**Hand-over note: visit to the provincial plant-protection service**

The service sprays terraced rice and orchards for smallholders. It wants a battery-powered multirotor crop-spraying drone to replace knapsack crews. It buys by open tender, and price decides between bids that pass. We should plan for 100 a year.

What the tender will ask:

- Payload: 72 kg of spray liquid, or 72 litres.
- Take-off mass: 150 kg at most, the limit of the service's operating permit.
- Energy: two of the packs it already owns. Each is 52 V, 42 Ah, 13 kg and 90 × 295 × 250 mm.
- Endurance: 9 minutes' hover with a full tank, leaving a fifth of the charge.
- Spray: 14 litres a minute through standard flat-fan tips to ISO 10625.
- Safety: with one motor dead and the tank full, it must still land under control.
- Span in flight: 4.4 m at most, for the terrace landing places.
- Transport: it goes into a van bay 1.2 × 1.2 m and 2.3 m high, and is made ready without tools.
- Landing: on stubble 120 mm high, also with a full tank after an aborted flight.
- Filling: from canisters, through an opening of at least 100 mm. The crew drains the tank and cleans its strainers in the field by hand.
- Night work, holding its height over sloping crops.
- Daily hosing down, pesticide, dust and sun. No live metal may be open to spray.

To win we need a works cost below €14,000 without packs, and no more than €80,000 of tooling.

We have the usual shop for this trade: machining, sheet and tube work, welding, printing, electronics and final assembly. Moulders, casters, extruders, composite firms and finishers are within a day's drive.

The designer's answer:

## What 150 kg leaves for the aircraft

Liquid takes 72 kg and the packs 26 kg, so the permit leaves 52 kg for the aircraft. I set a budget of 51 kg. Take-off is then 149 kg, and hover needs 149 × 9.81 / 8 = 183 N from each of eight rotors. I size the structure for 340 N a rotor, 1.86 times that, for gusts and climbing. A landing with a full tank is taken at 1.8 g.

## Eight rotors, because one may die

Four or six larger rotors would be cheaper and would fill the span better. With four, one failure is a crash. With six, the rotor opposite the dead one must stop to keep the balance, which leaves no margin to correct yaw one way.

With eight, lift, roll, pitch and yaw can all be balanced on seven. Even at 156 kg the four busiest then give about 270 N of their 340.

The rotors stand 1,445 mm from the centre and their blades reach 520 mm, so the span is 3.93 m. Neighbouring shafts are 1,106 mm apart, which leaves about 65 mm between discs.

## Arms that fold up

An arm is over 1.3 m long from hinge to lamp. Folded sideways, eight of them can't fit a 1.2 m bay at any hub size. Arms that come off would mean parting power, signal and hose eight times a trip. Folding upward avoids both. At 85° the aircraft is about 2,050 mm high and 1,060 mm across the spray bars.

At full thrust the root carries 340 N × 1.245 m = 423 N·m. The lock pin sits 73.8 mm from the hinge, so it takes 5.7 kN. Its 11.9 mm shank works in double shear at 26 MPa; bending is the harsher load, about 300 MPa if the lug bears evenly. Plain 303 stainless yields at 240, so the pin is turned from 17-4PH stainless aged to H1025, which yields at about 1,000, 3.3 times the 300; the bar costs more. The thread lies beyond the far cheek, where it only keeps the pin home.

One hinge pin right across would block the way for cables and hose. Two short 12 mm pins leave a 23 mm passage between the socket's cheeks. Bracket and socket are milled from 7075.

An arm is lifted by hand. Two spring plungers hold it up with about 10 N·m against some 2.5 on level ground, until the same lock pin is screwed home behind the socket's keel.

The arm tube is carbon, 40 × 36 mm. At the socket's mouth it bears 340 N × 1,129 mm / 2,161 mm³ = 178 MPa; the maker's strength for the tube, weakened by the cross bolt's hole, is still to be set against that. Aluminium of that size would add about 0.3 kg an arm, which the mass limit can't spare.

## Motors and blades

Large, slow propellers want torque, so each is driven directly by a flat outrunner of 95 rpm/V. A reducer would add mass and a wearing part in dust. Hover takes about 7.9 N·m at 2,650 rpm, against 8 rated. Full thrust takes about 14.7 at 3,600 rpm, against a peak of 15. Stator and magnet ring are bought; base, bell and shaft are ours. The lower 6002 bearing takes the thrust and the upper one floats on a wave spring.

Carbon blades would be stiffer, but 1,600 a year at this price call for injection moulding in PA6-GF30. A blade of 0.132 kg with its centre 0.225 m out pulls 4.2 kN at 3,600 rpm. A steel sleeve on the pivot bolt bears it. The blade's eye is 20 mm thick: at 14 mm it would see local peaks near 90 MPa against about 110 for moist nylon, too close for repeated starts. With its web thickened alike, they fall to about 90 × 14 / 20 = 63 MPa. The clamp under the eyes is only 7 mm thick, because blades set any higher would touch when folded.

## Tank, packs and legs

The raised arms fill the space above the hub, so tank and packs go below. The tank hangs from a welded frame, mostly of 25 × 2 mm aluminium tube, and the packs stand in racks at its sides. Each rack's bay is 95 × 320 mm inside, for a pack of 90 × 295.

The body is turned 22.5° so that the nose lies between two arms. Under an arm, the filler's 80 mm basket couldn't be lifted out. The filler's bore is 120 mm. The sump cap is fluted for gloves and carries a drain cock, and the suction hose stays on when the cap comes off.

## Spray under each rotor

A boom on the body would need its own folding. Instead each arm carries a short bar with two nozzles in its rotor's wash, on a rubber coupling that gives when knocked. Two bought pumps of 8 l/min feed sixteen size 03 tips. At 1 l/min each, a tip needs 3 × (1.0 / 1.2)² = 2.1 bar; I design the lines for 4.

## 360 amps in a wet hub

Hover draws 18.6 kW / 52 V = 358 A. Two copper discs, one over the other and potted in a tray, spread it to the arms; a cable harness would have many more joints to seal. Each pack's 500 A switch can carry the hover alone. Every arm has a 125 A fuse and two 10 mm² leads inside its tube, with a signal cable and an 8 mm hose beside them. Radar, headlamps and camera serve the night work.

## Making a hundred

The price decides most processes.

- Hub plates are laser-cut aluminium. Carbon would save at most 1.1 kg on the pair.
- The tank is rotationally moulded, as a blow mould would eat the tooling budget.
- The bus tray is printed. The spray tees are moulded on plain cores and tapped afterwards, which saves unscrewing tools.
- Tank necks and caps are turned from slugs.
- Motor mounts and tube clamps are sawn from extrusions, so their long profiles need no milling.
- Frame tubes are bent soft in T4. The welded frame is then heat treated as a whole to T6, so the welds don't stay soft.

## Assembly and repair

The frame is welded and coated first. The tank swings in tail first and is strapped up. The hub is built on the bench with brackets and sockets, clamped to the frame and closed with its upper plate. Tubes, motor pods and spray bars follow, then deck, panels and dome, and the propellers last. To change an arm, dome and deck come off and two set screws free its hinge pins. That is depot work.

## Check against the tender

- **Payload 72 kg:** the tank is drawn for 72 litres up to the filler; to be confirmed with water.
- **Take-off mass 150 kg:** missed at present. The budget gives 149 kg, but my sum of the pieces is about 58 kg instead of 51, so 156 kg. Until mass comes out of the arms, the permit allows 66 litres. Before delivery 7 kg must go, to get back to the budget: brackets, sockets, motor mounts and motor bases are to be pocketed, which costs milling, and the tank's wall thinned. The frame needs its strength for landing, so whether the others can give 7 kg and still hold is to be worked out. The model has neither the pockets nor the thinner wall yet.
- **The service's packs:** they fit only if their upright edges are rounded. At the 8 mm I assumed, they clear the rack's bent corners by 1.4 mm; square ones would foul them. The service must give us the radius: under about 4 mm, the loops need tighter bends. With the arms down, a pack lifted over the rack's upper loop passes under the arm tubes with only about 8 mm to spare, so handling is to be tested.
- **Endurance 9 min:** 84 Ah × 0.8 / 358 A = 11.3 min, or about 10.5 at 156 kg. Met by calculation, though 18.6 kW allows only about 6% for losses in motors and controllers; to be flown.
- **Spray 14 l/min, ISO tips:** 16 by the pumps' rating; line losses to be tested.
- **One motor dead:** thrust suffices by calculation, but the busiest motors then give about 11.7 N·m against 8 rated; control and heating to be tested.
- **Span 4.4 m:** met, 3.93 m.
- **Van bay:** met, about 1.06 m across and 2.05 m high. Lock pins work by hand. Neighbouring folded blades clear each other by only about 2 mm; to be tested.
- **Stubble 120 mm:** met standing, with the drain cock 139 mm up; how far the legs give in a hard landing is to be tested.
- **Landing with a full tank:** an estimated 175 MPa in the hoops at 0.5 m/s, against 240; to be tested.
- **Filler 100 mm, draining and cleaning by hand:** met, with a 120 mm bore, a drain cock and caps turned by hand.
- **Night work over slopes:** equipped; to be flown.
- **Washing, pesticide, no open live metal:** busbars potted and the hub's power connectors sealed; to be tested. The signal board and the phase leads' plugs have no seal in the model yet: the board must be coated and the plugs sleeved. Dust and sun are open too: the motors need a dust test, and tank, dome and blades need UV-stable grades.
- **Cost and tooling:** not costed; both must be worked out against €14,000 and €80,000 before we bid. Aluminium plates, moulded blades, the printed tray, tapped tees and the rotationally moulded tank serve it.

Three more weak spots are mine. At 156 kg, hover needs about 8.3 N·m, just over the motors' rating. Taking out the 7 kg brings back 7.9 against 8, which is still close, so their heat must be measured in hover and a stronger motor chosen if they run hot. The blade's eye sees local peaks near 63 MPa against about 110 for moist nylon, but repeated starts tire it and a torn eye throws a blade, and nylon weakens in the sun's heat, so moist, hot blades must pass a spin test with repeated starts before any flight. The lock pin's bending is about 190 MPa if the lug bears near its edges and about 300 if it bears evenly, against 1,000, but a failed pin lets the arm fold in flight; it needs a load test.

design.py (build123d, millimetres) builds the pieces and their assembly, and ends with product, the parts list, where each made piece names the folder of its shop programs. Its other words: bodies: what moves as one, the first standing still; joins: how the copies of a body hold; joints: a tree, each at 0 in the pose drawn; stops: copies that meet at the end of a range; cables: drawn only; order: each copy with the way it comes from, and how far; show: about six seconds of the product at work; carries: the load of its use; yearly: how many are made in a year; spec: the ratings, loads, sizes and flows of such a product; drives: what moves each axis; tools: tool points with their payload; balances: it walks, flies, swims or balances. Part 1 of 4:

FILE: design.py
"""Eight-rotor crop sprayer with upward-folding arms, 41 inch propellers and sixteen nozzles."""

import math
from functools import cache

from build123d import *


# ---------------------------------------------------------------- layout
ARMS = range(8)  # counted anticlockwise from +x; even rotors turn anticlockwise
ARM_STEP = 45
ARM_Z = 682  # the tubes' axes above the floor; heights in hub, root and pod count from here
ROTOR_R = 1445
HINGE_R = 200
BODY_TURN = ARM_STEP / 2  # the nose points between two arms; in the body's frame it points to -y
ROTOR_TURN = (0, 8, -5, -2, 0, -4, -10, 12)
BLADE_TURN = ((-3, 3), (1, -1), (3, -3), (-1, 1), (-2, 2), (-1, 1), (-4, 4), (-2, 2))
BAR_TURN = (-12, -3, 70, 31, -54, -48, -10, 6)  # each spray bar on its stem, from tangential
PITCH = {2.5: 0.45, 3: 0.5, 4: 0.7, 5: 0.8, 6: 1, 8: 1.25, 10: 1.5}  # ISO coarse threads
CLEAR = {3: 3.4, 4: 4.5, 5: 5.5, 6: 6.6}  # clearance holes
DRILL_POINT = 140
PRESS, RUBBER_PRESS, BOND_GAP = 0.04, 0.4, 0.08  # on the diameter
CLINCH = {4: (5.4, 7.9, 2), 6: (8.7, 11, 4)}  # self-clinching nuts: hole, body and height

# ---------------------------------------------------------------- arm root, about the hinge
TUBE_D, TUBE_BORE = 40, 36
BRACKET_X, BRACKET_Z = (-20, 73), (-31, 37)
BRACKET_W, FORK_W, FLOOR_PLAY = 70, 50.2, 0.8
REST_SCREWS, REST_SCREW = [(66, -17), (66, 17)], (6, 8)  # set so that the lowered arm's lock hole is in line
BRACKET_SCREWS = [(x, y) for x in (-12, 34) for y in (-30, 30)]
BRACKET_THREAD = 11
BRACKET_DOWELS, BRACKET_DOWEL, DOWEL_PLAY = [(11, -30), (11, 30)], (5, 10), 0.1  # they take the arm's 5.7 kN of shear into each plate
WINDOW_AT, WINDOW_D, DRAIN_D = (42, 0), 32, 24
BUSH_D, BUSH_L, BUSH_FLANGE, PIN_D = 14, 9, 20, 12  # flanged plain bush 12 x 14 x 9
LOCK_AT, EAR_R, LUG_R, ROOT_FILLET = (62, 40), 11, 10, 8.5
LOCK_HEAD, LOCK_PLAY, LOCK_THREAD = (26, 12), 0.1, (10, 1)
LOCK_BOSS, LOCK_SEAT, LOCK_TAPER = (20, 10), 5.5, 3  # the shank sits in the far cheek, and the thread in a boss beyond it
KEEL_X, KEEL_W, KEEL_PLAY, KEEL_SLOT = (33, 41, 50, 62), 16, 0.2, (28, 18, 4.5)  # the slot's start, width and corner
CLICK_R, CLICKS, CLICK_D, CLICK_SINK, CLICK_PLUNGER = 10, 6, 2, 0.45, (4, 9.7, 2.5, 0.7)  # thread, length, ball and its stand-out
SOCKET_W, SOCKET_H, SOCKET_L, SOCKET_TAIL = 48, 47, 116, 20
SOCKET_NECK, SOCKET_SEAT, SOCKET_WAY, SOCKET_BORE = 22, 36, 23, 40.2
SOCKET_PASSAGE, SOCKET_LEAD_IN = 22, 0.5
SOCKET_COLLAR, SOCKET_GROOVE = 8, (45, 5)  # the ring at the mouth, and the diameter and width of the groove behind it
HINGE_PLAY, HINGE_HEAD, HINGE_CHAMFER, HINGE_LEAD_IN = 0.02, (16, 5), 0.5, 0.3
HINGE_GROOVE_AT, HINGE_GROOVE, HINGE_GROOVE_R = 8, 1.7, 0.75  # a 90 degree vee: its place behind the socket's flank, its depth to the apex, and its root
HINGE_SCREW = (4, 12, 1)  # ISO 4027 set screw: thread, length and the flat of its cone point
CROSS_BOLT_X, CROSS_SLEEVE, CROSS_WASHER = 96, (5.1, 6.9), (5.3, 10, 1)  # the sleeve keeps the bolt off the carbon and the leads
CROSS_HOLE = CROSS_SLEEVE[1] + 0.1
STOW = 85
DETENT_R, DETENT_TURN, STOW_PLUNGER, DIMPLE = 29, 47, (10, 19.3, 6, 0.3), (5, 1)

# ---------------------------------------------------------------- hub
PLATE_T, PLATE_R, OPENING_R = 3, 243.8, 118
FLOOR, CEILING = BRACKET_Z
ROOF = CEILING + PLATE_T
PANEL_R, PANEL_T, PANEL_SPAN, PANEL_Z = 244, 1.2, 28, (FLOOR - PLATE_T, 58)
POST_D, POST_TOP, POST_THREAD = 10, 57, 11
POST_R, POST_TURN, POST_HOLES = PANEL_R - POST_D / 2, ARM_STEP / 4, (3, 51)
HEADLAMP_TURN, HEADLAMP_Z, HEADLAMP_D = 7, 2, 12
PORT_W, PORT_TOP = 40, 3  # the side panels' notch for a pack socket
GROMMET_TURN, GROMMET_Z, GROMMET_D, BUTTON_Z, BUTTON_D = 5.5, 20, 26, -12, 16
DOME_TOP, DOME_CROWN, DOME_KNUCKLE, DOME_R, DOME_RIM, DOME_DRAFT, DOME_T = 140, 460, 15, 247.9, 44, 3, 2.5
SLOT_R, SLOT_W, SLOT_CORNER = 168, 60, 8.5
CAMERA_Y, CAMERA_WINDOW, CAMERA_SCREWS = -224, (46, 22), [(-14, -204), (14, -204)]
ANTENNA_AT, ANTENNA_HOLE, STUB_AT = (0, -178), 18, (165, -165)
HEIGHT = 970

# ---------------------------------------------------------------- inside the hub
TRAY_FLATS, TRAY_T, TRAY_TOP, TRAY_EAR_R, FOOT_T = 144, 2, -17, 79, 5
BUS_R, BUS_T, BUS_TAB, FOIL_T, FOIL_RIM = 66, 2, (44, 96), 1, 1.5  # a tab's width and reach: 88 mm2 for each pack
MINUS_Z = FLOOR + 2 * TRAY_T
FOIL_Z, PLUS_Z, BUS_TOP = MINUS_Z + BUS_T, MINUS_Z + BUS_T + FOIL_T, MINUS_Z + 2 * BUS_T + FOIL_T
POTTING_TOP, TAB_WAY, PIN_PLAY, PIN_GAP = BUS_TOP + 4, BUS_TAB[0] + 2 * FOIL_RIM + 0.4, 0.2, 2
OUTLET_R, OUTLET, OUTLET_PINS = 52, (28, 26, 29), (6, 12)  # its pins' diameter and distance
SMALL_OUTLET_R, SMALL_OUTLET, SMALL_PINS = 22, (18, 14, 20), (3, 10)
AUX_TURNS = (45, 135, 315, 225)  # small outlets for the two pumps and the two power modules
PLUG, PLUG_Y, PLUG_Z, SMALL_PLUG = (11, 14, 20), 6.5, 0, (10, 8, 12)  # diameter, length in the outlet and out of it
SWITCH_X, SWITCH_W, SWITCH_H, SWITCH_SCREWS = (TRAY_FLATS / 2, 204), 54, 24, [(x, y) for x in (104, 144) for y in (-32, 32)]
INLET_X, INLET_SCREWS, INLET_PIN, PACK_LEAD_Y, PACK_LEAD_Z = (SWITCH_X[1], 262), [(222, -24), (222, 24)], (10, 20), 8, -6
PLATE_WINDOW_D, PLATE_DRAIN_R, PLATE_DRAIN_D, DRIVER_HOLE = 120, 124, 56, 10
MANIFOLD_Y, MANIFOLD, MANIFOLD_BORES, MANIFOLD_BORE_Z, MANIFOLD_SCREWS = -142, (56, 48, 34), 17, 12, 38
DAMPER_R, DAMPER_D, DAMPER_H = 132, 15, 15
DECK_R, DECK_T, DECK_WAY_R, DECK_WAY_D = 143, 2, 102, 14
DECK_Z = ROOF + DAMPER_H
BOARD_FLATS, BOARD_T, BOARD_SCREW_R, SPACER_H, BOARD_PLUG_R, BOARD_HOLE = 160, 1.6, 72, 10, 70, 3.2
BOARD_Z = DECK_Z + DECK_T + SPACER_H
MODULE_R = 114
CONTROLLER = (72, 48, 16)
POWER_MODULE, POWER_TURNS, RECEIVER, RECEIVER_TURN = (36, 56, 20), (0, 270), (36, 52, 14), 180
COMPASS, COMPASS_POST_H, SHELF_D, SHELF_ARM = (38, 44, 14), 45, 60, 14
BOARD_PLUGS = {"supply 1": (56, 6), "supply 2": (-14, -56), "controller": (0, -33), "headlamps": (30, -47), "switch 1": (47, -33), "switch 2": (-47, -33), "trip": (-50, -8),
               "pump 1": (34, 42), "meter": (14, 48), "level": (-14, 48), "pump 2": (-34, 42), "radar": (-49, 17)}

# ---------------------------------------------------------------- pod, about the motor's axis
MOUNT_X, TUBE_END = (-176, 60), -99
MOUNT_W, TABLE_Z, LUG_W, CLAMP_GAP, MOUNT_LUG, CAP_LUG = 46, 24, 62, 1, 6, 8
PAD_W, PAD_Z = 24, -26
WAIST_X, WAIST_W, WAIST_CORNER = (-100, 44), 47, 6  # between the tube's clamp and the lamp's, the lugs are cut away
MOUNT_SCREWS = [(x, y) for x in (-164, -112, 54) for y in (-27, 27)]
MOUNT_WINDOW = (-82, 28, 28)  # middle, length and width
HOSE_SLOT, DOWEL_X, DOWEL = (-70, 32, 14), -138, (4, 8)
MOTOR_SCREWS, MOTOR_SEAT_Z, MOTOR_SEAT_D, MOTOR_THREAD = [(x, y) for x in (-20, 20) for y in (-13, 13)], 18, 8, 10
PHASE_WAY, PILOT_D, PILOT_H, SHAFT_WAY = (-39, 18), 38, 1.5, 24
PILOT_SEAT, LEAD_BUSH = (PILOT_D + 0.1, PILOT_H + 0.5), (15, 8)
CASE_X, CASE_TOP, CASE_WALL, CASE_END, CASE_CEILING = (-176, -58), 56, 2.5, 10, 49
CASE_CORNER, ROOM_CORNER, GASKET_T, GASKET_SET = 4, 5.5, 1, 0.8
POWER_LEAD, SIGNAL_LEAD, LAMP_LEAD, PHASE_LEAD, LEAD_PITCH = (7, -83), (4, -90), (3, -82), (6, -74), 7.5  # diameter, and where it meets the controller
CASE_SCREWS, CASE_SEAT, CASE_SPOTFACE, CASE_THREAD = [(x, y) for x in (-171, -63) for y in (-18, 18)], 52, 6, 8
FIN_GROOVE, FIN_GROOVES_Y = 4, range(-12, 13, 6)
SIDE_GROOVE, SIDE_GROOVES_Z, CASE_BEVEL = (3, 1), range(35, 50, 7), 1.5  # width and depth, between the ribs of each flank
MOTOR_D, BASE_FOOT, BASE_RIM, BASE_TOP = 110, 72, 37, 45
BASE_WINDOW, SPOKES, SPOKE_W = (31, 51), 6, 6
COLUMN_D, COLUMN_TOP, STATOR_Z, STATOR, TEETH = 46, 75, 50, (100, 22), 36
BEARING, BEARING_Z, BEARING_LAND = (15, 32, 9), (26, 66), 28  # 6002, sealed, clearance C3
BALL_D, RING_SPLIT = 4.8, (20.4, 20.8)  # balls and seals are drawn as one with the outer ring
BEARING_PLAY, BEARING_SPRING = 0.02, (27, 31.6, 1.5)  # the upper outer ring slides, on a wave spring of this fitted size
RING_Z, RING_BORE, MAGNETS, MAGNET_T = (47, 76), 106, 42, 2.5
BELL_TOP, BELL_FLAT, BELL_RIM, BELL_SPIGOT, BELL_ROOM, BELL_BOSS = 85, 64, 82, 73, 79.5, (58, 76.5)
BELL_BORE, BELL_HUB, VENTS, VENT_W = 16, 20, 24, 7
SHAFT_HEAD, JOURNAL, SHAFT_SHORT, SPACER = (20, 3), 15.01, 0.3, (15.2, 19)  # the journals are k5
PIVOT_R, ROOT_D, ROOT_T, WASHER_T, PIVOT_D = 40, 30, 20, 1, 6
SLEEVE, SLEEVE_PLAY, WAVE_WASHER, WAVE_GAP = (6.1, 12), 0.2, (13, 24, 0.5), 0.9  # the wave washer is drawn flat, and the gap is its fitted height
CLAMP_T, CLAMP_FLANGE, CLAMP_FLANGE_T, UPPER_CLAMP_T = 7, (36, 54), 6, 5  # thin under the thick eyes: blades set higher would touch when folded
CLAMP_SCREWS = [(x, y) for x in (-11, 11) for y in (-21, 21)]
BLADE_Z = BELL_TOP + CLAMP_T + WAVE_GAP + WASHER_T + ROOT_T / 2
UPPER_CLAMP_Z = BLADE_Z + ROOT_T / 2 + WASHER_T
CLAMP_POST_H, CLAMP_RECESS = UPPER_CLAMP_Z - BELL_TOP - 0.3, (SHAFT_HEAD[0] + 0.1, SHAFT_HEAD[1] + 0.5)
BLADE_NECK, NECK_T, BLADE_FOLD, CAMBER, EDGE_LAND = 18, 5.7, 90, 0.035, 1
ROOT_CORE, ROOT_WEB, ROOT_BLEND = (11, 13.3), 6, (14.2, 3)  # the cored ring's radii; where the blend into the neck starts, and its radius
AIRFOIL = [(0, 0), (0.04, 0.6), (0.12, 0.9), (0.25, 1), (0.5, 0.65), (0.75, 0.27), (1, 0)]  # parts of chord and thickness: the mass lies forward, near the lift
# From the pivot: station, leading and trailing edge, height, twist, thickness; on the neck also the edges' land and the camber.
# The twist is the mould's: it includes what the moist blade loses at full speed.
BLADE = [(BLADE_NECK, ROOT_D / 2, -ROOT_D / 2, 0, 0, NECK_T, NECK_T, 0), (28, 17.5, -21, 0, 5, 5.9, 4, 0.01), (46, 21.5, -34, 1, 15, 5.9, 2, 0.03),
         (76, 25, -45, 2, 20, 5.9), (120, 28.5, -44.5, 2, 19, 5.7), (180, 29.5, -40, 2, 16, 5.7), (240, 28, -34.5, 2, 13.5, 5.5), (300, 25, -30, 1, 12, 5.2),
         (360, 21, -26, -1, 11, 4.3), (420, 14, -23, -5, 10, 3.5), (480, 3, -20, -11, 8.5, 2.5)]
LAMP_D, LAMP_PLUG, LAMP_FLANGE, LAMP_SPIGOT, LAMP_HOLLOW = 50, 20, 4, (45, 4), 34
LAMP_BOARD_D, LAMP_SCREW_R, LAMP_WAY = 40, 13, 12
LENS_L, LENS_T, LENS_STEP, LENS_NOSE, LENS_DRAFT = 27, 2, 12, 34, 1
LENS_ROUNDS = (5, 1, 13)  # shoulder, its inside corner, and nose

# ---------------------------------------------------------------- spray bar, down from the pod
FLANGE_D, FLANGE_T, FLANGE_SCREW_R = 56, 4, 22
STEM_BODY, STEM_NECK, STEM_PORT_Z, WATERWAY = (34, -54), (20, -72), -43, 5  # diameter and lower end
PORT_THREAD, PORT_DEPTH, SPOT_FACE = (10, 1), 10, (16, 2)  # M10 x 1, for push-in fittings and nipples
NIPPLE_COLLAR, NIPPLE_BARB, NIPPLE_STUD, NIPPLE_RELIEF = (15, 4), (10, 18), 17, 2
STEM_NUT, BAR_NUT = (14, 5), (18, 5)  # sealing lock nuts, flats and height: they keep the bar's heading and each nozzle's aim
BARB_ROOT, BARB_GROOVES = 8.8, [(3, 5), (7, 9)]  # from the collar
COUPLING, FERRULE = (18, 9, 50), (17.2, 18.8, 8)
COUPLING_Z = STEM_NECK[1] - NIPPLE_COLLAR[1]
LOWER_NIPPLE_Z = COUPLING_Z - COUPLING[2] - NIPPLE_COLLAR[1]
TEE_TOP = LOWER_NIPPLE_Z - NIPPLE_RELIEF - STEM_NUT[1]
BAR_Z = -161
TEE_D, TEE_BRANCH, TEE_BORE, TEE_BOTTOM = 17, (19, 42), 8.4, -32
VALVE_SEAT, VALVE_THREAD, VALVE_CHAMBER, VALVE_TUBE = (27, -14), (22, 1.5), 15, (3.5, 5.5)
VALVE_WAY, VALVE_BORE, VALVE_RING, VALVE_RING_Z = (10, 4.5), (8.5, 12), (6, 1.5), 7.5  # the tee's bores, each with its top, and the O-ring
BAR_THREAD, BAR_THREAD_L, BAR_D, BAR_BORE = (14, 1), 10, 14, 9
NOZZLE_R, ELBOW_DROP, ELBOW_TOP, ELBOW_ROUND, ELBOW_MOUTH, CORE_DRAFT = 130, 31, 8, 5, (11.5, 14), 0.6
BAYONET, BAYONET_LUG, BAYONET_TURN = (16, 16), (4, 8, 10.5), 60  # the quick-fit cap's spigot; a lug's diameter, height and reach
NOZZLE_CAP, CAP_WINGS, CAP_FLOOR, CAP_CHAMFER = (27, 20), (37, 12, 4), 3, 2
TIP, TIP_FLATS = (15, 2.3, 12.4, 7), 10  # the ISO 8169 tip's flange and body, each with its length

# ---------------------------------------------------------------- landing frame, in the body's frame
LEG, TIE, BRACE, RACK = (25, 2), (22, 4), (18, 2), (15, 1.5)  # tubes: diameter and wall
FRAME_Z, TIE_L, BEND_R, COPE_PLAY = 630, 136, 50, 0.2
HANGER_Y, HOOP_Y = TIE_L / 2, 1.5 * TIE_L
SHOULDER_X, TRACK = 274, 378
KNEE, FOOT_Y, CROWN_Z, CROWN_R, BRACE_Z = (378, 256), 342, 122, 320, 222
HANGER_X, HANGER_END, HANGER_TIE_Z, RAIL_X = 348, 262, 566, 145
RACK_W, RACK_L, RACK_H, RACK_Z, RACK_BEND = 110, 335, 110, 286, 34  # the bay of one pack: 90 x 295 with edges of R8, 250 high
GUSSET_L, GUSSET_T, GUSSET_WEB = 70, 3, 4
PACK_STRAP, BUCKLE = (20, 1.2), (7, 26, 32)
RACK_X = HANGER_X + GUSSET_WEB + (LEG[0] + RACK[0] + RACK_W) / 2
STRUT_Y, RACK_BAR_Y = 126, 100
SADDLE_W, SADDLE_L, SADDLE_SCREWS, SADDLE_LUG, SADDLE_RING = 50, 25, 37, 9, 3
STRAP_W, STRAP_L, STRAP_SCREWS, STRAP_FOOT, STRAP_PLAY, TANK_PAD = 64, 32, 50, 4, 0.4, (20, 9)
STRAP_H = LEG[0] / 2 + 7
SADDLE_H = ARM_Z + FLOOR - PLATE_T - FRAME_Z
HUB_CLAMPS = [(x, y) for x in (-RAIL_X, RAIL_X) for y in (-TIE_L, TIE_L)]
STRAP_PLACES = [(66, -HOOP_Y), (66, HOOP_Y), (177, -HANGER_Y), (114, HANGER_Y)]  # the hangers' straps lie as near to the tank's side walls as the ties allow
TANK_CLAMPS = [(s * x, y) for x, y in STRAP_PLACES for s in (-1, 1)]

# ---------------------------------------------------------------- tank, in the body's frame
TANK_T, TANK_ROUND, INSERT_D, INSERT_FLANGE = 4.5, 24, 7, 1
TANK_TOP, SUMP_Z, TANK_SIDE, TANK_EAVES, TANK_CHINE = FRAME_Z - STRAP_H - INSERT_FLANGE, 232, 225, 580, 366
TANK_TAIL, NOSE_TAPER, TAIL_TAPER = 370, (-110, -25), (20, 19)  # a taper's start and bearing
# Each facet: a point on it, and the bearing and rise of its outward normal. Those off the middle plane are mirrored. The tank holds 72 litres up to the filler.
TOP, SHOULDER, FRONT_SLOPE = ((0, 0, TANK_TOP), 90, 90), ((0, -240, TANK_TOP), -90, 76), ((0, -58, SUMP_Z), -90, -57)
REAR_FLOOR, REAR_SLOPE = ((0, 58, SUMP_Z), 90, -80), ((0, 240, 264), 90, -40)
FACETS = [TOP, SHOULDER, FRONT_SLOPE, REAR_FLOOR, REAR_SLOPE, ((0, 0, SUMP_Z), 90, -90), ((0, -436, 520), -90, 0), ((0, -345, 418), -90, -41), ((0, TANK_TAIL, 500), 90, 0),
          ((TANK_SIDE, 0, TANK_CHINE), 0, -46), ((74, -408, 520), -45, 0), ((39, -430, 520), -68, 0), ((98, -345, 440), -30, -22),
          *[((TANK_SIDE, y, TANK_EAVES), bearing, rise) for rise in (0, 45) for y, bearing in ((0, 0), NOSE_TAPER, TAIL_TAPER)]]
FILLER_AT, FILLER_THREAD, FILLER_BORE = 97, (150, 3), 120  # along the shoulder
SUMP_THREAD, SUMP_BORE = (64, 2), 48
NECK_H, NECK_FLANGE, NECK_PILOT, NECK_PLAY, RELIEF = 26, (7, 3), 4, 0.5, 5
FILLER_CAP, CAP_RING, CAP_ROOF, VENT_D = (168, 32), (96, 84), 8, 14
SEAL_T, SEAL_SET, SCREEN_T, SCREEN_SEAT, SCREEN_DEPTH = 2, 1.6, 1.5, 2.5, 80
SUMP_CAP, SUMP_ROOF, SUMP_BAND, SUMP_THROAT = 84, 10, 28, (36, 3)  # the band has the suction port; the throat's bore and length
SUMP_PORT, SUMP_PORT_Z, MAIN_PORT_DEPTH, MAIN_SPOT_FACE = (16, 1.5), 15, 11, (22, 2)
FLUTE_D, FLUTE_DEPTH, FLUTE_BAND, FILLER_FLUTES, SUMP_FLUTES = 12, 2.5, 8, 30, 12  # a grip for wet gloves, above a plain band
METER_AT, METER_SCREWS = 92, 76  # along the front slope
RADAR_AT, RADAR_BRACKET, RADAR_T, RADAR_INSERTS, RADAR_REACH, RADAR_SCREWS, RADAR_CORNER = 296, (96, 52, 74), 3, 50, 46, 84, 8
PUMP_AT, PUMP_X, PUMP_SCREWS, LEVEL_AT, LEVEL_D = 118, 36, 136, 60, 23  # along the rear slope and the rear floor


# ================================================================ places
def facet(point, bearing, rise):
    """A plane with z along the outward normal and x level."""
    turn = Rot(0, 0, bearing + 90) * Rot(90 - rise, 0, 0)
    return Plane(Pos(point) * turn)


BODY = Rot(0, 0, BODY_TURN)
HUB = Pos(0, 0, ARM_Z) * BODY
ARM = [Pos(0, 0, ARM_Z) * Rot(0, 0, ARM_STEP * k) for k in range(8)]
ROOT = [at * Pos(HINGE_R, 0, 0) for at in ARM]
POD = [at * Pos(ROTOR_R, 0, 0) for at in ARM]
ROTOR = [at * Rot(0, 0, 90 + turn) for at, turn in zip(POD, ROTOR_TURN)]
PIVOT = [[at * Rot(0, 0, 180 * i) * Pos(PIVOT_R, 0, 0) for i in (0, 1)] for at in ROTOR]
BAR = [at * Pos(0, 0, BAR_Z) * Rot(0, 0, 90 + turn) for at, turn in zip(POD, BAR_TURN)]
LAMP = [at * Pos(MOUNT_X[1], 0, 0) * Rot(0, 90, 0) for at in POD]
DOWN, OUTWARD, INWARD = Rot(180, 0, 0), Rot(0, 90, 0), Rot(0, -90, 0)
SIDES = (Rot(0, 0, 0), Rot(0, 0, 180))
ARM_TURNS = [ARM_STEP * k - BODY_TURN for k in range(8)]  # in the body's frame
POST_TURNS = [ARM_STEP * k + s * POST_TURN for k in range(8) for s in (-1, 1)]
FILLER = facet(*SHOULDER).location * Pos(0, -FILLER_AT, 0)
SUMP = Pos(0, 0, SUMP_Z) * DOWN
METER = facet(*FRONT_SLOPE).location * Pos(0, METER_AT, 0)
RADAR_FOOT = facet(*FRONT_SLOPE).location * Pos(0, RADAR_AT, 0)
RADAR_BEND = 90 + FRONT_SLOPE[2]
PUMPS = [facet(*REAR_SLOPE).location * Pos(x, PUMP_AT, 0) for x in (-PUMP_X, PUMP_X)]
LEVEL = facet(*REAR_FLOOR).location * Pos(0, LEVEL_AT, 0)
HANGING_INSERTS = [Pos(x, y + s * STRAP_SCREWS / 2, TANK_TOP) for x, y in TANK_CLAMPS for s in (-1, 1)]
UNIT_INSERTS = ([METER * Pos(0, s * METER_SCREWS / 2, 0) for s in (-1, 1)] + [RADAR_FOOT * Pos(s * RADAR_INSERTS / 2, 0, 0) for s in (-1, 1)]
                + [at * Pos(0, s * PUMP_SCREWS / 2, 0) for at in PUMPS for s in (-1, 1)])
X, Y, Z = Vector(1, 0, 0), Vector(0, 1, 0), Vector(0, 0, 1)


def spot(at, point=(0, 0, 0)):
    """Where a point of a placed frame lies."""
    return (at * Pos(*point)).position


def way(at, direction=Z):
    """Where a direction of a placed frame points."""
    return (spot(at, Vector(direction)) - spot(at)).normalized()


def turned(point, angle):
    return tuple(Vector(*point).rotate(Axis.Z, angle))[:2]


def both_sides(points):
    return [turned(p, a) for a in (0, 180) for p in points]


DETENT_AT, DIMPLE_AT = turned((DETENT_R, 0), DETENT_TURN), turned((DETENT_R, 0), DETENT_TURN - STOW)
CLICK_AT, FORK_FLOOR = (LOCK_AT[0], LOCK_AT[1] - CLICK_R), -SOCKET_H / 2 - FLOOR_PLAY
KEEL_Z = turned(LOCK_AT, -STOW)[1] + PIN_D / 2 + KEEL_PLAY
STOW_STOP = (CEILING * math.cos(math.radians(STOW)) - SOCKET_H / 2) / math.sin(math.radians(STOW))  # where the raised socket meets the upper plate
PLATE_SCREWS, PLATE_DOWELS = ([turned((HINGE_R + x, y), a) for a in ARM_TURNS for x, y in points] for points in (BRACKET_SCREWS, BRACKET_DOWELS))
POSTS = [turned((POST_R, 0), a) for a in POST_TURNS]
CLAMP_HOLES = [(x + s * SADDLE_SCREWS / 2, y) for x, y in HUB_CLAMPS for s in (-1, 1)]
MANIFOLD_HOLES = both_sides([(0, MANIFOLD_Y + s * MANIFOLD_SCREWS / 2) for s in (-1, 1)])
DAMPERS = [turned((DAMPER_R, 0), a) for a in (45, 135, 225, 315)]
BOARD_SCREWS = [turned((BOARD_SCREW_R, 0), a) for a in (0, 90, 180, 270)]
TRAY_SCREWS = [turned((TRAY_EAR_R, 0), a) for a in (45, 135, 225, 315)]


# ================================================================ features
def half_section(points):
    """A sketch of (radius, z) points, to revolve about z."""
    with BuildSketch(Plane.XZ) as sketch:
        with BuildLine():
            Polyline(*points, close=True)
        make_face()
    return sketch.sketch


def rod(d, start, along, length, mode=Mode.ADD):
    with Locations(Plane(Vector(start), z_dir=along)):
        Cylinder(d / 2, length, align=(Align.CENTER, Align.CENTER, Align.MIN), mode=mode)


def hole(d, start, along, length):
    rod(d, start, along, length, Mode.SUBTRACT)


def blind(d, start, along, depth):
    """A drilled hole with the drill's point."""
    hole(d, start, along, depth)
    with Locations(Plane(Vector(start) + Vector(along) * depth, z_dir=along)):
        Cone(d / 2, 0, d / 2 / math.tan(math.radians(DRILL_POINT / 2)), align=(Align.CENTER, Align.CENTER, Align.MIN), mode=Mode.SUBTRACT)


def tapped(d, start, along, depth):
    """A blind thread, drilled three pitches deeper."""
    hole(d, start, along, depth)
    blind(d - PITCH[d], start, along, depth + 3 * PITCH[d])


def block(xs, ys, zs, radius=0, mode=Mode.ADD):
    """A box between two x, y and z, with round upright corners."""
    with BuildSketch(Plane.XY.offset(zs[0])) as plan:
        with Locations((sum(xs) / 2, sum(ys) / 2)):
            if radius:
                RectangleRounded(xs[1] - xs[0], ys[1] - ys[0], radius)
            else:
                Rectangle(xs[1] - xs[0], ys[1] - ys[0])
    extrude(plan.sketch, zs[1] - zs[0], mode=mode)


def span(width, middle=0):
    return middle - width / 2, middle + width / 2


def hexagon(flats, z0, z1, mode=Mode.ADD):
    with BuildSketch(Plane.XY.offset(z0)) as plan:
        RegularPolygon(flats / 2, 6, major_radius=False)
    extrude(plan.sketch, z1 - z0, mode=mode)


def corners_near(sketch, points):
    return [min(sketch.vertices(), key=lambda v: math.hypot(v.X - x, v.Y - y)) for x, y in points]


def ring(bore, outside, height):
    with BuildPart() as piece:
        revolve(half_section([(bore / 2, 0), (outside / 2, 0), (outside / 2, height), (bore / 2, height)]), Axis.Z)
    return piece.part


# ================================================================ arm root
LOCK_L, LOCK_SHANK, LOCK_BORE = BRACKET_W + LOCK_BOSS[1], (BRACKET_W + FORK_W) / 2 + LOCK_SEAT, BRACKET_W - 1  # from the pin's head
DOWEL_DEPTH = BRACKET_DOWEL[1] - PLATE_T
DOWEL_DRILL = DOWEL_DEPTH + 1.5
HINGE_SCREW_Y = SOCKET_W / 2 - HINGE_GROOVE_AT


def make_root_bracket():
    """The clevis between the hub plates, dowelled to both. The unlocked arm lies on two set screws in its floor."""
    with BuildPart() as bracket:
        with BuildSketch(Plane.XZ):
            (x0, x1), (z0, z1), (lx, lz) = BRACKET_X, BRACKET_Z, LOCK_AT
            Polygon((x0, z0), (x1, z0), (x1, lz), (lx, lz), (lx, z1), (x0, z1), align=None)
            with Locations(LOCK_AT):
                Circle(EAR_R)
            fillet(min(vertices(), key=lambda v: math.hypot(v.X - lx + EAR_R, v.Y - z1)), ROOT_FILLET)
            with Locations(WINDOW_AT):
                Circle(WINDOW_D / 2, mode=Mode.SUBTRACT)
            Circle(BUSH_D / 2, mode=Mode.SUBTRACT)
        extrude(amount=BRACKET_W / 2, both=True)
        block((x0, x1), span(FORK_W), (FORK_FLOOR, lz + EAR_R), mode=Mode.SUBTRACT)
        hole(DRAIN_D, (0, 0, z0), Z, -z0)
        block((KEEL_SLOT[0], 2 * x1), span(KEEL_SLOT[1]), (z0, 0), KEEL_SLOT[2], Mode.SUBTRACT)
        rod(LOCK_BOSS[0], (lx, -BRACKET_W / 2, lz), -Y, LOCK_BOSS[1])
        blind(PIN_D, (lx, BRACKET_W / 2, lz), -Y, LOCK_BORE)
        hole(LOCK_THREAD[0], (lx, 0, lz), -Y, BRACKET_W)
        hole(CLICK_PLUNGER[0], (CLICK_AT[0], 0, CLICK_AT[1]), Y, BRACKET_W)
        hole(CLICK_PLUNGER[0] - PITCH[CLICK_PLUNGER[0]], (CLICK_AT[0], 0, CLICK_AT[1]), -Y, BRACKET_W)  # the way for its driver
        hole(STOW_PLUNGER[0], (DETENT_AT[0], -BRACKET_W / 2, DETENT_AT[1]), Y, BRACKET_W)
        for x, y in BRACKET_SCREWS:
            tapped(5, (x, y, z1), -Z, BRACKET_THREAD)
            tapped(5, (x, y, z0), Z, BRACKET_THREAD)
        for x, y in BRACKET_DOWELS:
            blind(BRACKET_DOWEL[0], (x, y, z1), -Z, DOWEL_DRILL)
            blind(BRACKET_DOWEL[0], (x, y, z0), Z, DOWEL_DRILL)
        for x, y in REST_SCREWS:
            hole(REST_SCREW[0], (x, y, z0), Z, -z0)
    return bracket.part


def keel_outline():
    (x0, x1, x2, x3), belly = KEEL_X, -SOCKET_H / 2
    with BuildSketch(Plane.XZ) as keel:
        Polygon((SOCKET_NECK, belly), (x0, belly), (x1, KEEL_Z), (x2, KEEL_Z), (x3, belly), (LOCK_AT[0] + LUG_R, belly), (LOCK_AT[0] + LUG_R, 0), (SOCKET_NECK, 0), align=None)
        fillet(corners_near(keel, [(x0, belly), (x3, belly)]), ROOT_FILLET)
        fillet(corners_near(keel, [(x1, KEEL_Z), (x2, KEEL_Z)]), 2)
    return keel.sketch


def make_arm_socket():
    """Holds the tube. Its forked tail leaves the way free for cables and hose. The lock pin goes through its lug for flight, and behind its keel when the arm is raised."""
    (lx, lz), half, keel = LOCK_AT, SOCKET_H / 2, keel_outline()
    with BuildPart() as socket:
        with BuildSketch(Plane.XZ):
            Circle(SOCKET_TAIL)
            Polygon((0, -SOCKET_TAIL), (SOCKET_NECK, -half), (lx + LUG_R, -half), (lx + LUG_R, lz), (lx - LUG_R, lz), (lx - LUG_R, half),
                    (SOCKET_NECK, half), (0, SOCKET_TAIL), align=None)
            with Locations(LOCK_AT):
                Circle(LUG_R)
            fillet(min(vertices(), key=lambda v: math.hypot(v.X - lx + LUG_R, v.Y - half)), ROOT_FILLET)
            with Locations(LOCK_AT):
                Circle(PIN_D / 2, mode=Mode.SUBTRACT)
        extrude(amount=SOCKET_W / 2, both=True)
        extrude(keel, KEEL_W / 2, both=True)
        with BuildSketch(Plane.YZ.offset(lx + LUG_R)):
            Circle(SOCKET_W / 2)
            Rectangle(SOCKET_W, SOCKET_H, mode=Mode.INTERSECT)
        extrude(amount=SOCKET_L - lx - LUG_R)
        with BuildSketch(Plane.YZ.offset(SOCKET_L - SOCKET_COLLAR)):
            Circle(SOCKET_W)
            Circle(SOCKET_GROOVE[0] / 2, mode=Mode.SUBTRACT)
        extrude(amount=-SOCKET_GROOVE[1], mode=Mode.SUBTRACT)
        hole(SOCKET_BORE, (SOCKET_L, 0, 0), -X, SOCKET_L - SOCKET_SEAT)
        with Locations(Plane.YZ.offset(SOCKET_L - SOCKET_LEAD_IN / 2)):
            Cone(SOCKET_BORE / 2, SOCKET_BORE / 2 + SOCKET_LEAD_IN, SOCKET_LEAD_IN, mode=Mode.SUBTRACT)
        hole(SOCKET_PASSAGE, (0, 0, 0), X, SOCKET_SEAT)
        block((-SOCKET_TAIL, SOCKET_NECK), span(SOCKET_WAY), span(SOCKET_W), mode=Mode.SUBTRACT)
        hole(PIN_D, (0, -SOCKET_W / 2, 0), Y, SOCKET_W)
        hole(CROSS_HOLE, (CROSS_BOLT_X, 0, -half), Z, SOCKET_H)
        for s in (-1, 1):
            with Locations(Plane((0, s * (SOCKET_W - HINGE_LEAD_IN) / 2, 0), z_dir=s * Y)):
                Cone(PIN_D / 2, PIN_D / 2 + HINGE_LEAD_IN, HINGE_LEAD_IN, mode=Mode.SUBTRACT)
            hole(HINGE_SCREW[0], (0, s * HINGE_SCREW_Y, 0), -X, SOCKET_TAIL)
            blind(DIMPLE[0], (DIMPLE_AT[0], s * SOCKET_W / 2, DIMPLE_AT[1]), -s * Y, DIMPLE[1])
    return socket.part


LOCK_STUD = LOCK_SHANK + LOCK_TAPER
LOCK_PIN = [(0, -LOCK_L), (LOCK_THREAD[0] / 2 - 0.8, -LOCK_L), (LOCK_THREAD[0] / 2, 0.8 - LOCK_L), (LOCK_THREAD[0] / 2, -LOCK_STUD), ((PIN_D - LOCK_PLAY) / 2, -LOCK_SHANK),
            ((PIN_D - LOCK_PLAY) / 2, 0), (LOCK_HEAD[0] / 2 - 0.5, 0), (LOCK_HEAD[0] / 2, 0.5), (LOCK_HEAD[0] / 2, LOCK_HEAD[1] - 1), (LOCK_HEAD[0] / 2 - 1, LOCK_HEAD[1]), (0, LOCK_HEAD[1])]
CLICK_HOLES = [turned((0, CLICK_R), 360 / CLICKS * i) for i in range(CLICKS)]


def make_lock_pin():
    """Its plain shank bears in both cheeks and the socket's lug; the thread only keeps it home. A plunger clicks into the holes of its knurled head, so that it can't shake loose."""
    with BuildPart() as pin:
        revolve(half_section(LOCK_PIN), Axis.Z)
        for x, y in CLICK_HOLES:
            hole(CLICK_D, (x, y, 0), Z, LOCK_HEAD[1])
    return pin.part


def make_hinge_bush():
    with BuildPart() as bush:
        revolve(half_section([(PIN_D / 2 + 0.03, -1), (BUSH_FLANGE / 2, -1), (BUSH_FLANGE / 2, 0), ((BUSH_D + PRESS) / 2, 0), ((BUSH_D + PRESS) / 2, BUSH_L - 1.5),
                              (BUSH_D / 2 - 0.3, BUSH_L - 1), (PIN_D / 2 + 0.03, BUSH_L - 1)]), Axis.Z)
    return bush.part


def spring_plunger(thread, length, ball, stand_out):
    """The ball's tip lies at z = 0, pressed in as far as it is fitted."""
    r, edge = thread / 2, thread / 10
    with BuildPart() as plunger:
        revolve(half_section([(0, stand_out), (r - edge, stand_out), (r, stand_out + edge), (r, length - edge), (r - edge, length), (0, length)]), Axis.Z)
        with Locations((0, 0, ball / 2)):
            Sphere(ball / 2)
        hexagon(r, length - 4 * edge, length, Mode.SUBTRACT)
    return plunger.part


HINGE_END, HINGE_SHANK = (SOCKET_WAY - SOCKET_W) / 2, (BRACKET_W - SOCKET_W) / 2 + 0.5
HINGE_PIN_R, HINGE_TOP = (PIN_D - HINGE_PLAY) / 2, HINGE_SHANK + HINGE_HEAD[1]
HINGE_APEX = HINGE_PIN_R - HINGE_GROOVE
HINGE_JOURNAL = [(HINGE_PIN_R - HINGE_CHAMFER, HINGE_END), (HINGE_PIN_R, HINGE_END + HINGE_CHAMFER), (HINGE_PIN_R, HINGE_SHANK), (HINGE_HEAD[0] / 2, HINGE_SHANK)]
HINGE_CROWN = [(HINGE_HEAD[0] / 2, HINGE_TOP - HINGE_CHAMFER), (HINGE_HEAD[0] / 2 - HINGE_CHAMFER, HINGE_TOP)]


def make_hinge_pin():
    """Its plain shank bears right through the socket's cheek, from the flank at z = 0. It goes in with barrier grease, up to its head."""
    with BuildPart() as pin:
        revolve(half_section([(0, HINGE_END), *HINGE_JOURNAL, *HINGE_CROWN, (0, HINGE_TOP)]), Axis.Z)
        flanks = [(HINGE_PIN_R, z) for z in span(2 * HINGE_GROOVE, -HINGE_GROOVE_AT)]
        revolve(half_section([(HINGE_APEX, -HINGE_GROOVE_AT), *flanks]), Axis.Z, mode=Mode.SUBTRACT)
        fillet(pin.edges().filter_by(GeomType.CIRCLE).sort_by(SortBy.RADIUS)[0], HINGE_GROOVE_R)
    return pin.part


def make_hinge_screw():
    """Its cone, with the apex at z = 0, draws the pin's head clear of the bracket and keeps the pin from sliding and turning. Tightened to 1 N m, with thread locker."""
    d, length, flat = HINGE_SCREW
    top = flat / 2 + length
    with BuildPart() as screw:
        revolve(half_section([(0, flat / 2), (flat / 2, flat / 2), (d / 2, d / 2), (d / 2, top), (0, top)]), Axis.Z)
        hexagon(d / 2, top - d / 2, top, Mode.SUBTRACT)
    return screw.part


def make_root_sleeve():
    """Lines the socket's passage, where cables and hose bend at each fold. Its flange lies inside the tube's end."""
    r, length = (SOCKET_PASSAGE + RUBBER_PRESS) / 2, SOCKET_SEAT - SOCKET_NECK
    with BuildPart() as sleeve:
        revolve(half_section([(r - 1.4, 2), (r + 3, 2), (r + 3, 0), (r, 0), (r, 1 - length), (r - 0.6, -length), (r - 1.4, -length)]), Axis.Z)
    return sleeve.part


def make_arm_tube():
    start = HINGE_R + SOCKET_SEAT
    with BuildPart() as tube:
        with BuildSketch(Plane.YZ):
            Circle(TUBE_D / 2)
            Circle(TUBE_BORE / 2, mode=Mode.SUBTRACT)
        extrude(amount=ROTOR_R + TUBE_END - start)
        hole(CROSS_HOLE, (CROSS_BOLT_X - SOCKET_SEAT, 0, -TUBE_D / 2), Z, TUBE_D)
        hole(DOWEL[0] + 0.1, (ROTOR_R + DOWEL_X - start, 0, 0), -Z, TUBE_D)
    return tube.part


# ================================================================ motor mount and speed controller
def mount_section():
    with BuildSketch() as section:
        with Locations((0, CLAMP_GAP / 2)):
            Rectangle(MOUNT_W, TABLE_Z - CLAMP_GAP / 2, align=(Align.CENTER, Align.MIN))
            Rectangle(LUG_W, MOUNT_LUG, align=(Align.CENTER, Align.MIN))
        Circle(TUBE_D / 2, mode=Mode.SUBTRACT)
        fillet(section.vertices(), 0.45)
    return section.sketch


def cap_section():
    with BuildSketch() as section:
        Circle(MOUNT_W / 2)
        with Locations((0, -CLAMP_GAP / 2)):
            Rectangle(LUG_W, CAP_LUG, align=(Align.CENTER, Align.MAX))
            Rectangle(PAD_W, -PAD_Z - CLAMP_GAP / 2, align=(Align.CENTER, Align.MAX))
            Rectangle(LUG_W, LUG_W, align=(Align.CENTER, Align.MIN), mode=Mode.SUBTRACT)
        Circle(TUBE_D / 2, mode=Mode.SUBTRACT)
        fillet(section.vertices(), 0.45)
    return section.sketch


def mount_window():
    middle, length, width = MOUNT_WINDOW
    with BuildSketch() as window:
        with Locations((middle, 0)):
            RectangleRounded(length, width, 6)
    return window.sketch


def waist_cuts():
    with BuildSketch() as cuts:
        with Locations((sum(WAIST_X) / 2, 0)), GridLocations(0, WAIST_W + 3 * WAIST_CORNER, 1, 2):
            RectangleRounded(WAIST_X[1] - WAIST_X[0], 3 * WAIST_CORNER, WAIST_CORNER)
    return cuts.sketch


def hose_slot():
    middle, length, width = HOSE_SLOT
    with BuildSketch() as slot:
        with Locations((middle, 0)):
            SlotOverall(length, width)
    return slot.sketch


def make_motor_mount():
    """The upper half of the tube clamp. Its table carries motor and controller."""
    with BuildPart() as mount:
        extrude(Plane.YZ.offset(MOUNT_X[0]) * mount_section(), MOUNT_X[1] - MOUNT_X[0], dir=X)
        extrude(waist_cuts(), TABLE_Z, dir=Z, mode=Mode.SUBTRACT)
        extrude(mount_window(), TABLE_Z, dir=Z, mode=Mode.SUBTRACT)
        hole(PHASE_WAY[1], (PHASE_WAY[0], 0, 0), Z, TABLE_Z)
        hole(SHAFT_WAY, (0, 0, 0), Z, TABLE_Z)
        hole(PILOT_SEAT[0], (0, 0, TABLE_Z), -Z, PILOT_SEAT[1])
        for x, y in MOTOR_SCREWS:
            hole(CLEAR[4], (x, y, 0), Z, TABLE_Z)
            hole(MOTOR_SEAT_D, (x, y, 0), Z, MOTOR_SEAT_Z)
        for x, y in MOUNT_SCREWS:
            hole(CLEAR[4], (x, y, 0), Z, TABLE_Z)
        for x, y in CASE_SCREWS:
            tapped(3, (x, y, TABLE_Z), -Z, CASE_THREAD)
    return mount.part


def make_mount_cap():
    """The lower half of the clamp. A dowel in it keeps the pod from turning on the tube."""
    with BuildPart() as cap:
        extrude(Plane.YZ.offset(MOUNT_X[0]) * cap_section(), MOUNT_X[1] - MOUNT_X[0], dir=X)
        extrude(waist_cuts(), -PAD_Z, dir=-Z, mode=Mode.SUBTRACT)
        extrude(hose_slot(), -PAD_Z, dir=-Z, mode=Mode.SUBTRACT)
        hole(DOWEL[0], (DOWEL_X, 0, 0), -Z, -PAD_Z)
        for x, y in MOUNT_SCREWS + [(-FLANGE_SCREW_R, 0), (FLANGE_SCREW_R, 0)]:
            hole(4, (x, y, 0), -Z, -PAD_Z)
    return cap.part


def make_lead_bush():
    """Lines the mount's hole for the phase leads, flush with the table."""
    (bore, length), r = LEAD_BUSH, (PHASE_WAY[1] + RUBBER_PRESS) / 2
    with BuildPart() as bush:
        revolve(half_section([(bore / 2, 0), (r, 0), (r, 1 - length), (r - 0.5, -length), (bore / 2, -length)]), Axis.Z)
    return bush.part


CASE_Z = TABLE_Z + GASKET_SET
CASE_ROOM = (CASE_X[0] + CASE_END, CASE_X[1] - CASE_END), span(MOUNT_W - 2 * CASE_WALL)


def make_controller_case():
    """A finned hood: the controller is bonded under its roof, in the propeller's wash."""
    with BuildPart() as case:
        block(CASE_X, span(MOUNT_W), (CASE_Z, CASE_TOP), CASE_CORNER)
        chamfer(case.faces().sort_by(Axis.Z)[-1].edges(), CASE_BEVEL)
        block(*CASE_ROOM, (CASE_Z, CASE_CEILING), ROOM_CORNER, Mode.SUBTRACT)
        for z in SIDE_GROOVES_Z:
            for y in span(MOUNT_W):
                block(CASE_X, span(2 * SIDE_GROOVE[1], y), span(SIDE_GROOVE[0], z), mode=Mode.SUBTRACT)
        for y in FIN_GROOVES_Y:
            block(CASE_X, span(FIN_GROOVE, y), (CASE_SEAT, CASE_TOP), mode=Mode.SUBTRACT)
        for x, y in CASE_SCREWS:
            hole(CLEAR[3], (x, y, CASE_Z), Z, CASE_TOP)
            hole(CASE_SPOTFACE, (x, y, CASE_SEAT), Z, CASE_TOP)
    return case.part


def make_case_gasket():
    """Seals the hood's rim against spray. The potted controller's leads pass its window with their plugs on."""
    with BuildPart() as gasket:
        block(CASE_X, span(MOUNT_W), (0, GASKET_T), CASE_CORNER)
        block(*CASE_ROOM, (0, GASKET_T), ROOM_CORNER, Mode.SUBTRACT)
        for x, y in CASE_SCREWS:
            hole(CLEAR[3], (x, y, 0), Z, GASKET_T)
    return gasket.part


CONTROLLER_Z = CASE_CEILING - 16


def make_speed_controller():
    (x0, x1), _ = CASE_ROOM
    with BuildPart() as controller:
        block((x0 + 1, x1 - 1), span(36), (CONTROLLER_Z, CASE_CEILING), 5)
        for y in (-9, 9):
            rod(12, (x0 + 8, y, CONTROLLER_Z), X, 34)  # bulk capacitors
    return controller.part

# ================================================================ motor
BASE_OUTSIDE = [(PILOT_D / 2 - 0.4, TABLE_Z - PILOT_H), (PILOT_D / 2, TABLE_Z - PILOT_H + 0.4), (PILOT_D / 2, TABLE_Z), (BASE_FOOT / 2, TABLE_Z), (MOTOR_D / 2, BASE_RIM),
                (MOTOR_D / 2, BASE_TOP), (COLUMN_D / 2 + 3, BASE_TOP), (COLUMN_D / 2 + 3, STATOR_Z), ((COLUMN_D - BOND_GAP) / 2, STATOR_Z), ((COLUMN_D - BOND_GAP) / 2, COLUMN_TOP - 1), (COLUMN_D / 2 - 0.6, COLUMN_TOP)]
BEARING_SEAT, SLIDING_SEAT, SPRING_Z = BEARING[1] - PRESS / 2, BEARING[1] + BEARING_PLAY, BEARING_Z[1] - BEARING_SPRING[2]
BASE_INSIDE = [(SLIDING_SEAT / 2 + 0.5, COLUMN_TOP), (SLIDING_SEAT / 2, COLUMN_TOP - 0.5), (SLIDING_SEAT / 2, SPRING_Z), (BEARING_LAND / 2, SPRING_Z),
               (BEARING_LAND / 2, BEARING_Z[0] + BEARING[2]), (BEARING_SEAT / 2, BEARING_Z[0] + BEARING[2]), (BEARING_SEAT / 2, TABLE_Z - PILOT_H + 0.5), (BEARING_SEAT / 2 + 0.5, TABLE_Z - PILOT_H)]


def base_windows():
    with BuildSketch() as windows:
        Circle(BASE_WINDOW[1])
        Circle(BASE_WINDOW[0], mode=Mode.SUBTRACT)
        with PolarLocations(sum(BASE_WINDOW) / 2, SPOKES, 180 / SPOKES):
            Rectangle(BASE_WINDOW[0], SPOKE_W, mode=Mode.SUBTRACT)
        fillet(windows.vertices(), 5.5)
    return windows.sketch


def make_motor_base():
    """Carries the stator on its column and both bearings inside it: the lower takes the thrust, the upper floats. Cooling air and the phase leads pass between the spokes."""
    with BuildPart() as base:
        revolve(half_section(BASE_OUTSIDE + BASE_INSIDE), Axis.Z)
        extrude(base_windows(), BASE_TOP, dir=Z, mode=Mode.SUBTRACT)
        for x, y in MOTOR_SCREWS:
            tapped(4, (x, y, TABLE_Z), Z, MOTOR_THREAD)
    return base.part


BELL_SHOULDER = RING_Z[1]
BELL_OUTSIDE = [((RING_BORE - BOND_GAP) / 2 - 0.4, BELL_SPIGOT), ((RING_BORE - BOND_GAP) / 2, BELL_SPIGOT + 0.6), ((RING_BORE - BOND_GAP) / 2, BELL_SHOULDER), (MOTOR_D / 2, BELL_SHOULDER),
                (MOTOR_D / 2, BELL_RIM - 1), (MOTOR_D / 2 - 1, BELL_RIM), (BELL_FLAT / 2, BELL_TOP)]


def make_motor_bell():
    """Joins magnet ring, shaft and propeller. The slots in its rim throw the cooling air out."""
    with BuildPart() as bell:
        revolve(half_section([(BELL_BORE / 2, COLUMN_TOP), (BELL_HUB / 2, COLUMN_TOP), (BELL_HUB / 2, BELL_BOSS[1]), (BELL_BOSS[0] / 2, BELL_BOSS[1]), (BELL_BOSS[0] / 2, BELL_ROOM),
                              (STATOR[0] / 2, BELL_ROOM), (STATOR[0] / 2, BELL_SPIGOT), *BELL_OUTSIDE, (BELL_BORE / 2 + 0.5, BELL_TOP), (BELL_BORE / 2, BELL_TOP - 0.5)]), Axis.Z)
        with BuildSketch(Plane.XY.offset(BELL_SPIGOT)):
            with PolarLocations(RING_BORE / 2, VENTS):
                Rectangle(12, VENT_W)
        extrude(amount=BELL_ROOM - BELL_SPIGOT, mode=Mode.SUBTRACT)
        for x, y in CLAMP_SCREWS:
            hole(4, (x, y, BELL_TOP), -Z, BELL_TOP - BELL_SPIGOT)
    return bell.part


SHAFT_END = BEARING_Z[0] + SHAFT_SHORT
SHAFT = [(JOURNAL / 2 - 0.5, SHAFT_END), (JOURNAL / 2, SHAFT_END + 0.8), (JOURNAL / 2, COLUMN_TOP + 0.5), ((BELL_BORE + PRESS) / 2, COLUMN_TOP + 1.5),
         ((BELL_BORE + PRESS) / 2, BELL_TOP), (SHAFT_HEAD[0] / 2, BELL_TOP), (SHAFT_HEAD[0] / 2, BELL_TOP + SHAFT_HEAD[1] - 0.5), (SHAFT_HEAD[0] / 2 - 0.5, BELL_TOP + SHAFT_HEAD[1])]
SHAFT_THREAD = 13


def make_motor_shaft():
    """Its head takes the thrust from the bell and centres the blade clamp."""
    with BuildPart() as shaft:
        revolve(half_section([(0, SHAFT[0][1]), *SHAFT, (0, SHAFT[-1][1])]), Axis.Z)
        tapped(6, (0, 0, SHAFT_END), Z, SHAFT_THREAD)
    return shaft.part


SPACER_L = BEARING_Z[1] - BEARING_Z[0] - BEARING[2]


def make_bearing_spacer():
    """The shaft's screw clamps both inner rings on it, and not through the balls."""
    return ring(*SPACER, SPACER_L)


def bearing_ring(bore, outside, balls, mode):
    with BuildPart() as race:
        add(ring(bore, outside, BEARING[2]))
        with Locations((0, 0, BEARING[2] / 2)):
            Torus((BEARING[0] + BEARING[1]) / 4, balls / 2, mode=mode)
    return race.part


def make_stator():
    d, stack = STATOR
    with BuildPart() as stator:
        with BuildSketch():
            Circle(d / 2)
            with PolarLocations(d / 2, TEETH):
                Rectangle(4, 2, mode=Mode.SUBTRACT)
            Circle(COLUMN_D / 2, mode=Mode.SUBTRACT)
            with PolarLocations(30, SPOKES):
                Circle(4, mode=Mode.SUBTRACT)
        extrude(amount=stack)
        revolve(half_section([(36, -1.5), (38, -4), (45.5, -4), (47.5, -1.5), (47.5, stack + 1.5), (45.5, stack + 4), (38, stack + 4), (36, stack + 1.5)]), Axis.Z)  # the winding
    return stator.part


def make_magnet_ring():
    with BuildPart() as rotor:
        with BuildSketch(Plane.XY.offset(RING_Z[0])):
            Circle(MOTOR_D / 2)
            Circle(RING_BORE / 2, mode=Mode.SUBTRACT)
        extrude(amount=RING_Z[1] - RING_Z[0])
        with BuildSketch(Plane.XY.offset(STATOR_Z)):
            with PolarLocations(RING_BORE / 2 - MAGNET_T, MAGNETS):
                Rectangle(MAGNET_T + 0.5, 6.4, align=(Align.MIN, Align.CENTER))
        extrude(amount=STATOR[1])
    return rotor.part


# ================================================================ propeller
def make_lower_clamp():
    """Screwed to the bell. The post in its middle stops each blade at a right angle."""
    with BuildPart() as clamp:
        with BuildSketch() as plan:
            SlotCenterToCenter(2 * PIVOT_R, ROOT_D)
            RectangleRounded(*CLAMP_FLANGE, 6)
            fillet(corners_near(plan, [(sx * CLAMP_FLANGE[0] / 2, sy * ROOT_D / 2) for sx in (-1, 1) for sy in (-1, 1)]), 5.5)
        extrude(amount=CLAMP_FLANGE_T)
        with BuildSketch():
            SlotCenterToCenter(2 * PIVOT_R, ROOT_D)
        extrude(amount=CLAMP_T)
        with BuildSketch():
            Rectangle(2 * PIVOT_R - ROOT_D, ROOT_D)
            with GridLocations(2 * PIVOT_R, 0, 2, 1):
                Circle(ROOT_D / 2 + 1.5, mode=Mode.SUBTRACT)
        extrude(amount=CLAMP_POST_H)
        hole(CLAMP_RECESS[0], (0, 0, 0), Z, CLAMP_RECESS[1])
        for x, y in CLAMP_SCREWS:
            hole(CLEAR[4], (x, y, 0), Z, CLAMP_FLANGE_T)
        for x in (-PIVOT_R, PIVOT_R):
            hole(PIVOT_D, (x, 0, 0), Z, CLAMP_T)
    return clamp.part


def upper_clamp_outline():
    with BuildSketch() as plan:
        SlotCenterToCenter(2 * PIVOT_R, ROOT_D)
        with GridLocations(2 * PIVOT_R, 0, 2, 1):
            Circle((PIVOT_D + 0.4) / 2, mode=Mode.SUBTRACT)
    return plan.sketch


def make_upper_clamp():
    with BuildPart() as clamp:
        extrude(upper_clamp_outline(), UPPER_CLAMP_T)
    return clamp.part


SLEEVE_L = UPPER_CLAMP_Z - BELL_TOP - CLAMP_T


def make_pivot_sleeve():
    """Bears the blade's pull of 4.2 kN. The bolt is tightened solid on it, and a wave washer gives the friction."""
    return ring(*SLEEVE, SLEEVE_L)


def airfoil(x, lead, trail, height, twist, thick, land=EDGE_LAND, camber=CAMBER):
    """A cambered section with a small land at both edges."""
    def point(t, share, side):
        y, half = lead + (trail - lead) * t, (land + share * (thick - land)) / 2
        return y, height + y * math.tan(math.radians(twist)) + camber * (lead - trail) * 4 * t * (1 - t) + side * half

    upper, lower = ([point(t, share, side) for t, share in AIRFOIL] for side in (1, -1))
    with BuildSketch(Plane.YZ.offset(x)) as section:
        with BuildLine():
            Spline(*upper)
            Line(upper[-1], lower[-1])
            Spline(*lower[::-1])
            Line(lower[0], upper[0])
        make_face()
    return section.sketch


def root_section():
    """Hub and rim bear on the washers; the rim runs down into the neck on a blend."""
    (hub, rim), (start, radius), bore, face = ROOT_CORE, ROOT_BLEND, (SLEEVE[1] + SLEEVE_PLAY) / 2, ROOT_T / 2
    with BuildSketch(Plane.XZ) as section:
        with BuildLine():
            Polyline((bore, 0), (bore, face), (hub, face), (hub, ROOT_WEB / 2), (rim, ROOT_WEB / 2), (rim, face), (start, face),
                     (start, NECK_T / 2), (ROOT_D, NECK_T / 2), (ROOT_D, 0))
            mirror(about=Plane.XZ)
        make_face()
        fillet(corners_near(section, [(r, z) for r in ROOT_CORE for z in span(ROOT_WEB)]), 1)
        fillet(corners_near(section, [(start, z) for z in span(NECK_T)]), radius)
    return section.sketch


@cache
def make_blade_ccw():
    """The airfoil grows out of the neck without a step. Blades are weighed and paired to 0.2 g."""
    with BuildPart() as blade:
        revolve(root_section(), Axis.Z)
        with BuildSketch():
            Circle(ROOT_D / 2)
            Rectangle(BLADE_NECK, ROOT_D, align=(Align.MIN, Align.CENTER))
        extrude(amount=ROOT_T, both=True, mode=Mode.INTERSECT)
        loft([airfoil(*row) for row in BLADE])
    return blade.part


def make_blade_cw():
    with BuildPart() as blade:
        add(make_blade_ccw())
        mirror(about=Plane.XZ, mode=Mode.REPLACE)
    return blade.part


# ================================================================ arm-tip lamp, along z from the mount's end
LAMP_FACE = LAMP_FLANGE + LAMP_SPIGOT[1]
LAMP_OUTSIDE = [(TUBE_D / 2 - 0.5, -LAMP_PLUG), (TUBE_D / 2, 0.5 - LAMP_PLUG), (TUBE_D / 2, 0), (LAMP_D / 2, 0), (LAMP_D / 2, LAMP_FLANGE), (LAMP_SPIGOT[0] / 2, LAMP_FLANGE),
                (LAMP_SPIGOT[0] / 2, LAMP_FACE - 0.5), (LAMP_SPIGOT[0] / 2 - 0.5, LAMP_FACE)]
LAMP_INSIDE = [(LAMP_WAY / 2, LAMP_FACE), (LAMP_WAY / 2, 1), (LAMP_HOLLOW / 2, 1), (LAMP_HOLLOW / 2, -LAMP_PLUG)]


def make_lamp_base():
    """Clamped in the mount's outer end like a stub of the tube; it is the LEDs' heat sink."""
    with BuildPart() as base:
        revolve(half_section(LAMP_OUTSIDE + LAMP_INSIDE), Axis.Z)
        for y in (-LAMP_SCREW_R, LAMP_SCREW_R):
            hole(3, (0, y, 0), Z, LAMP_FACE)
    return base.part
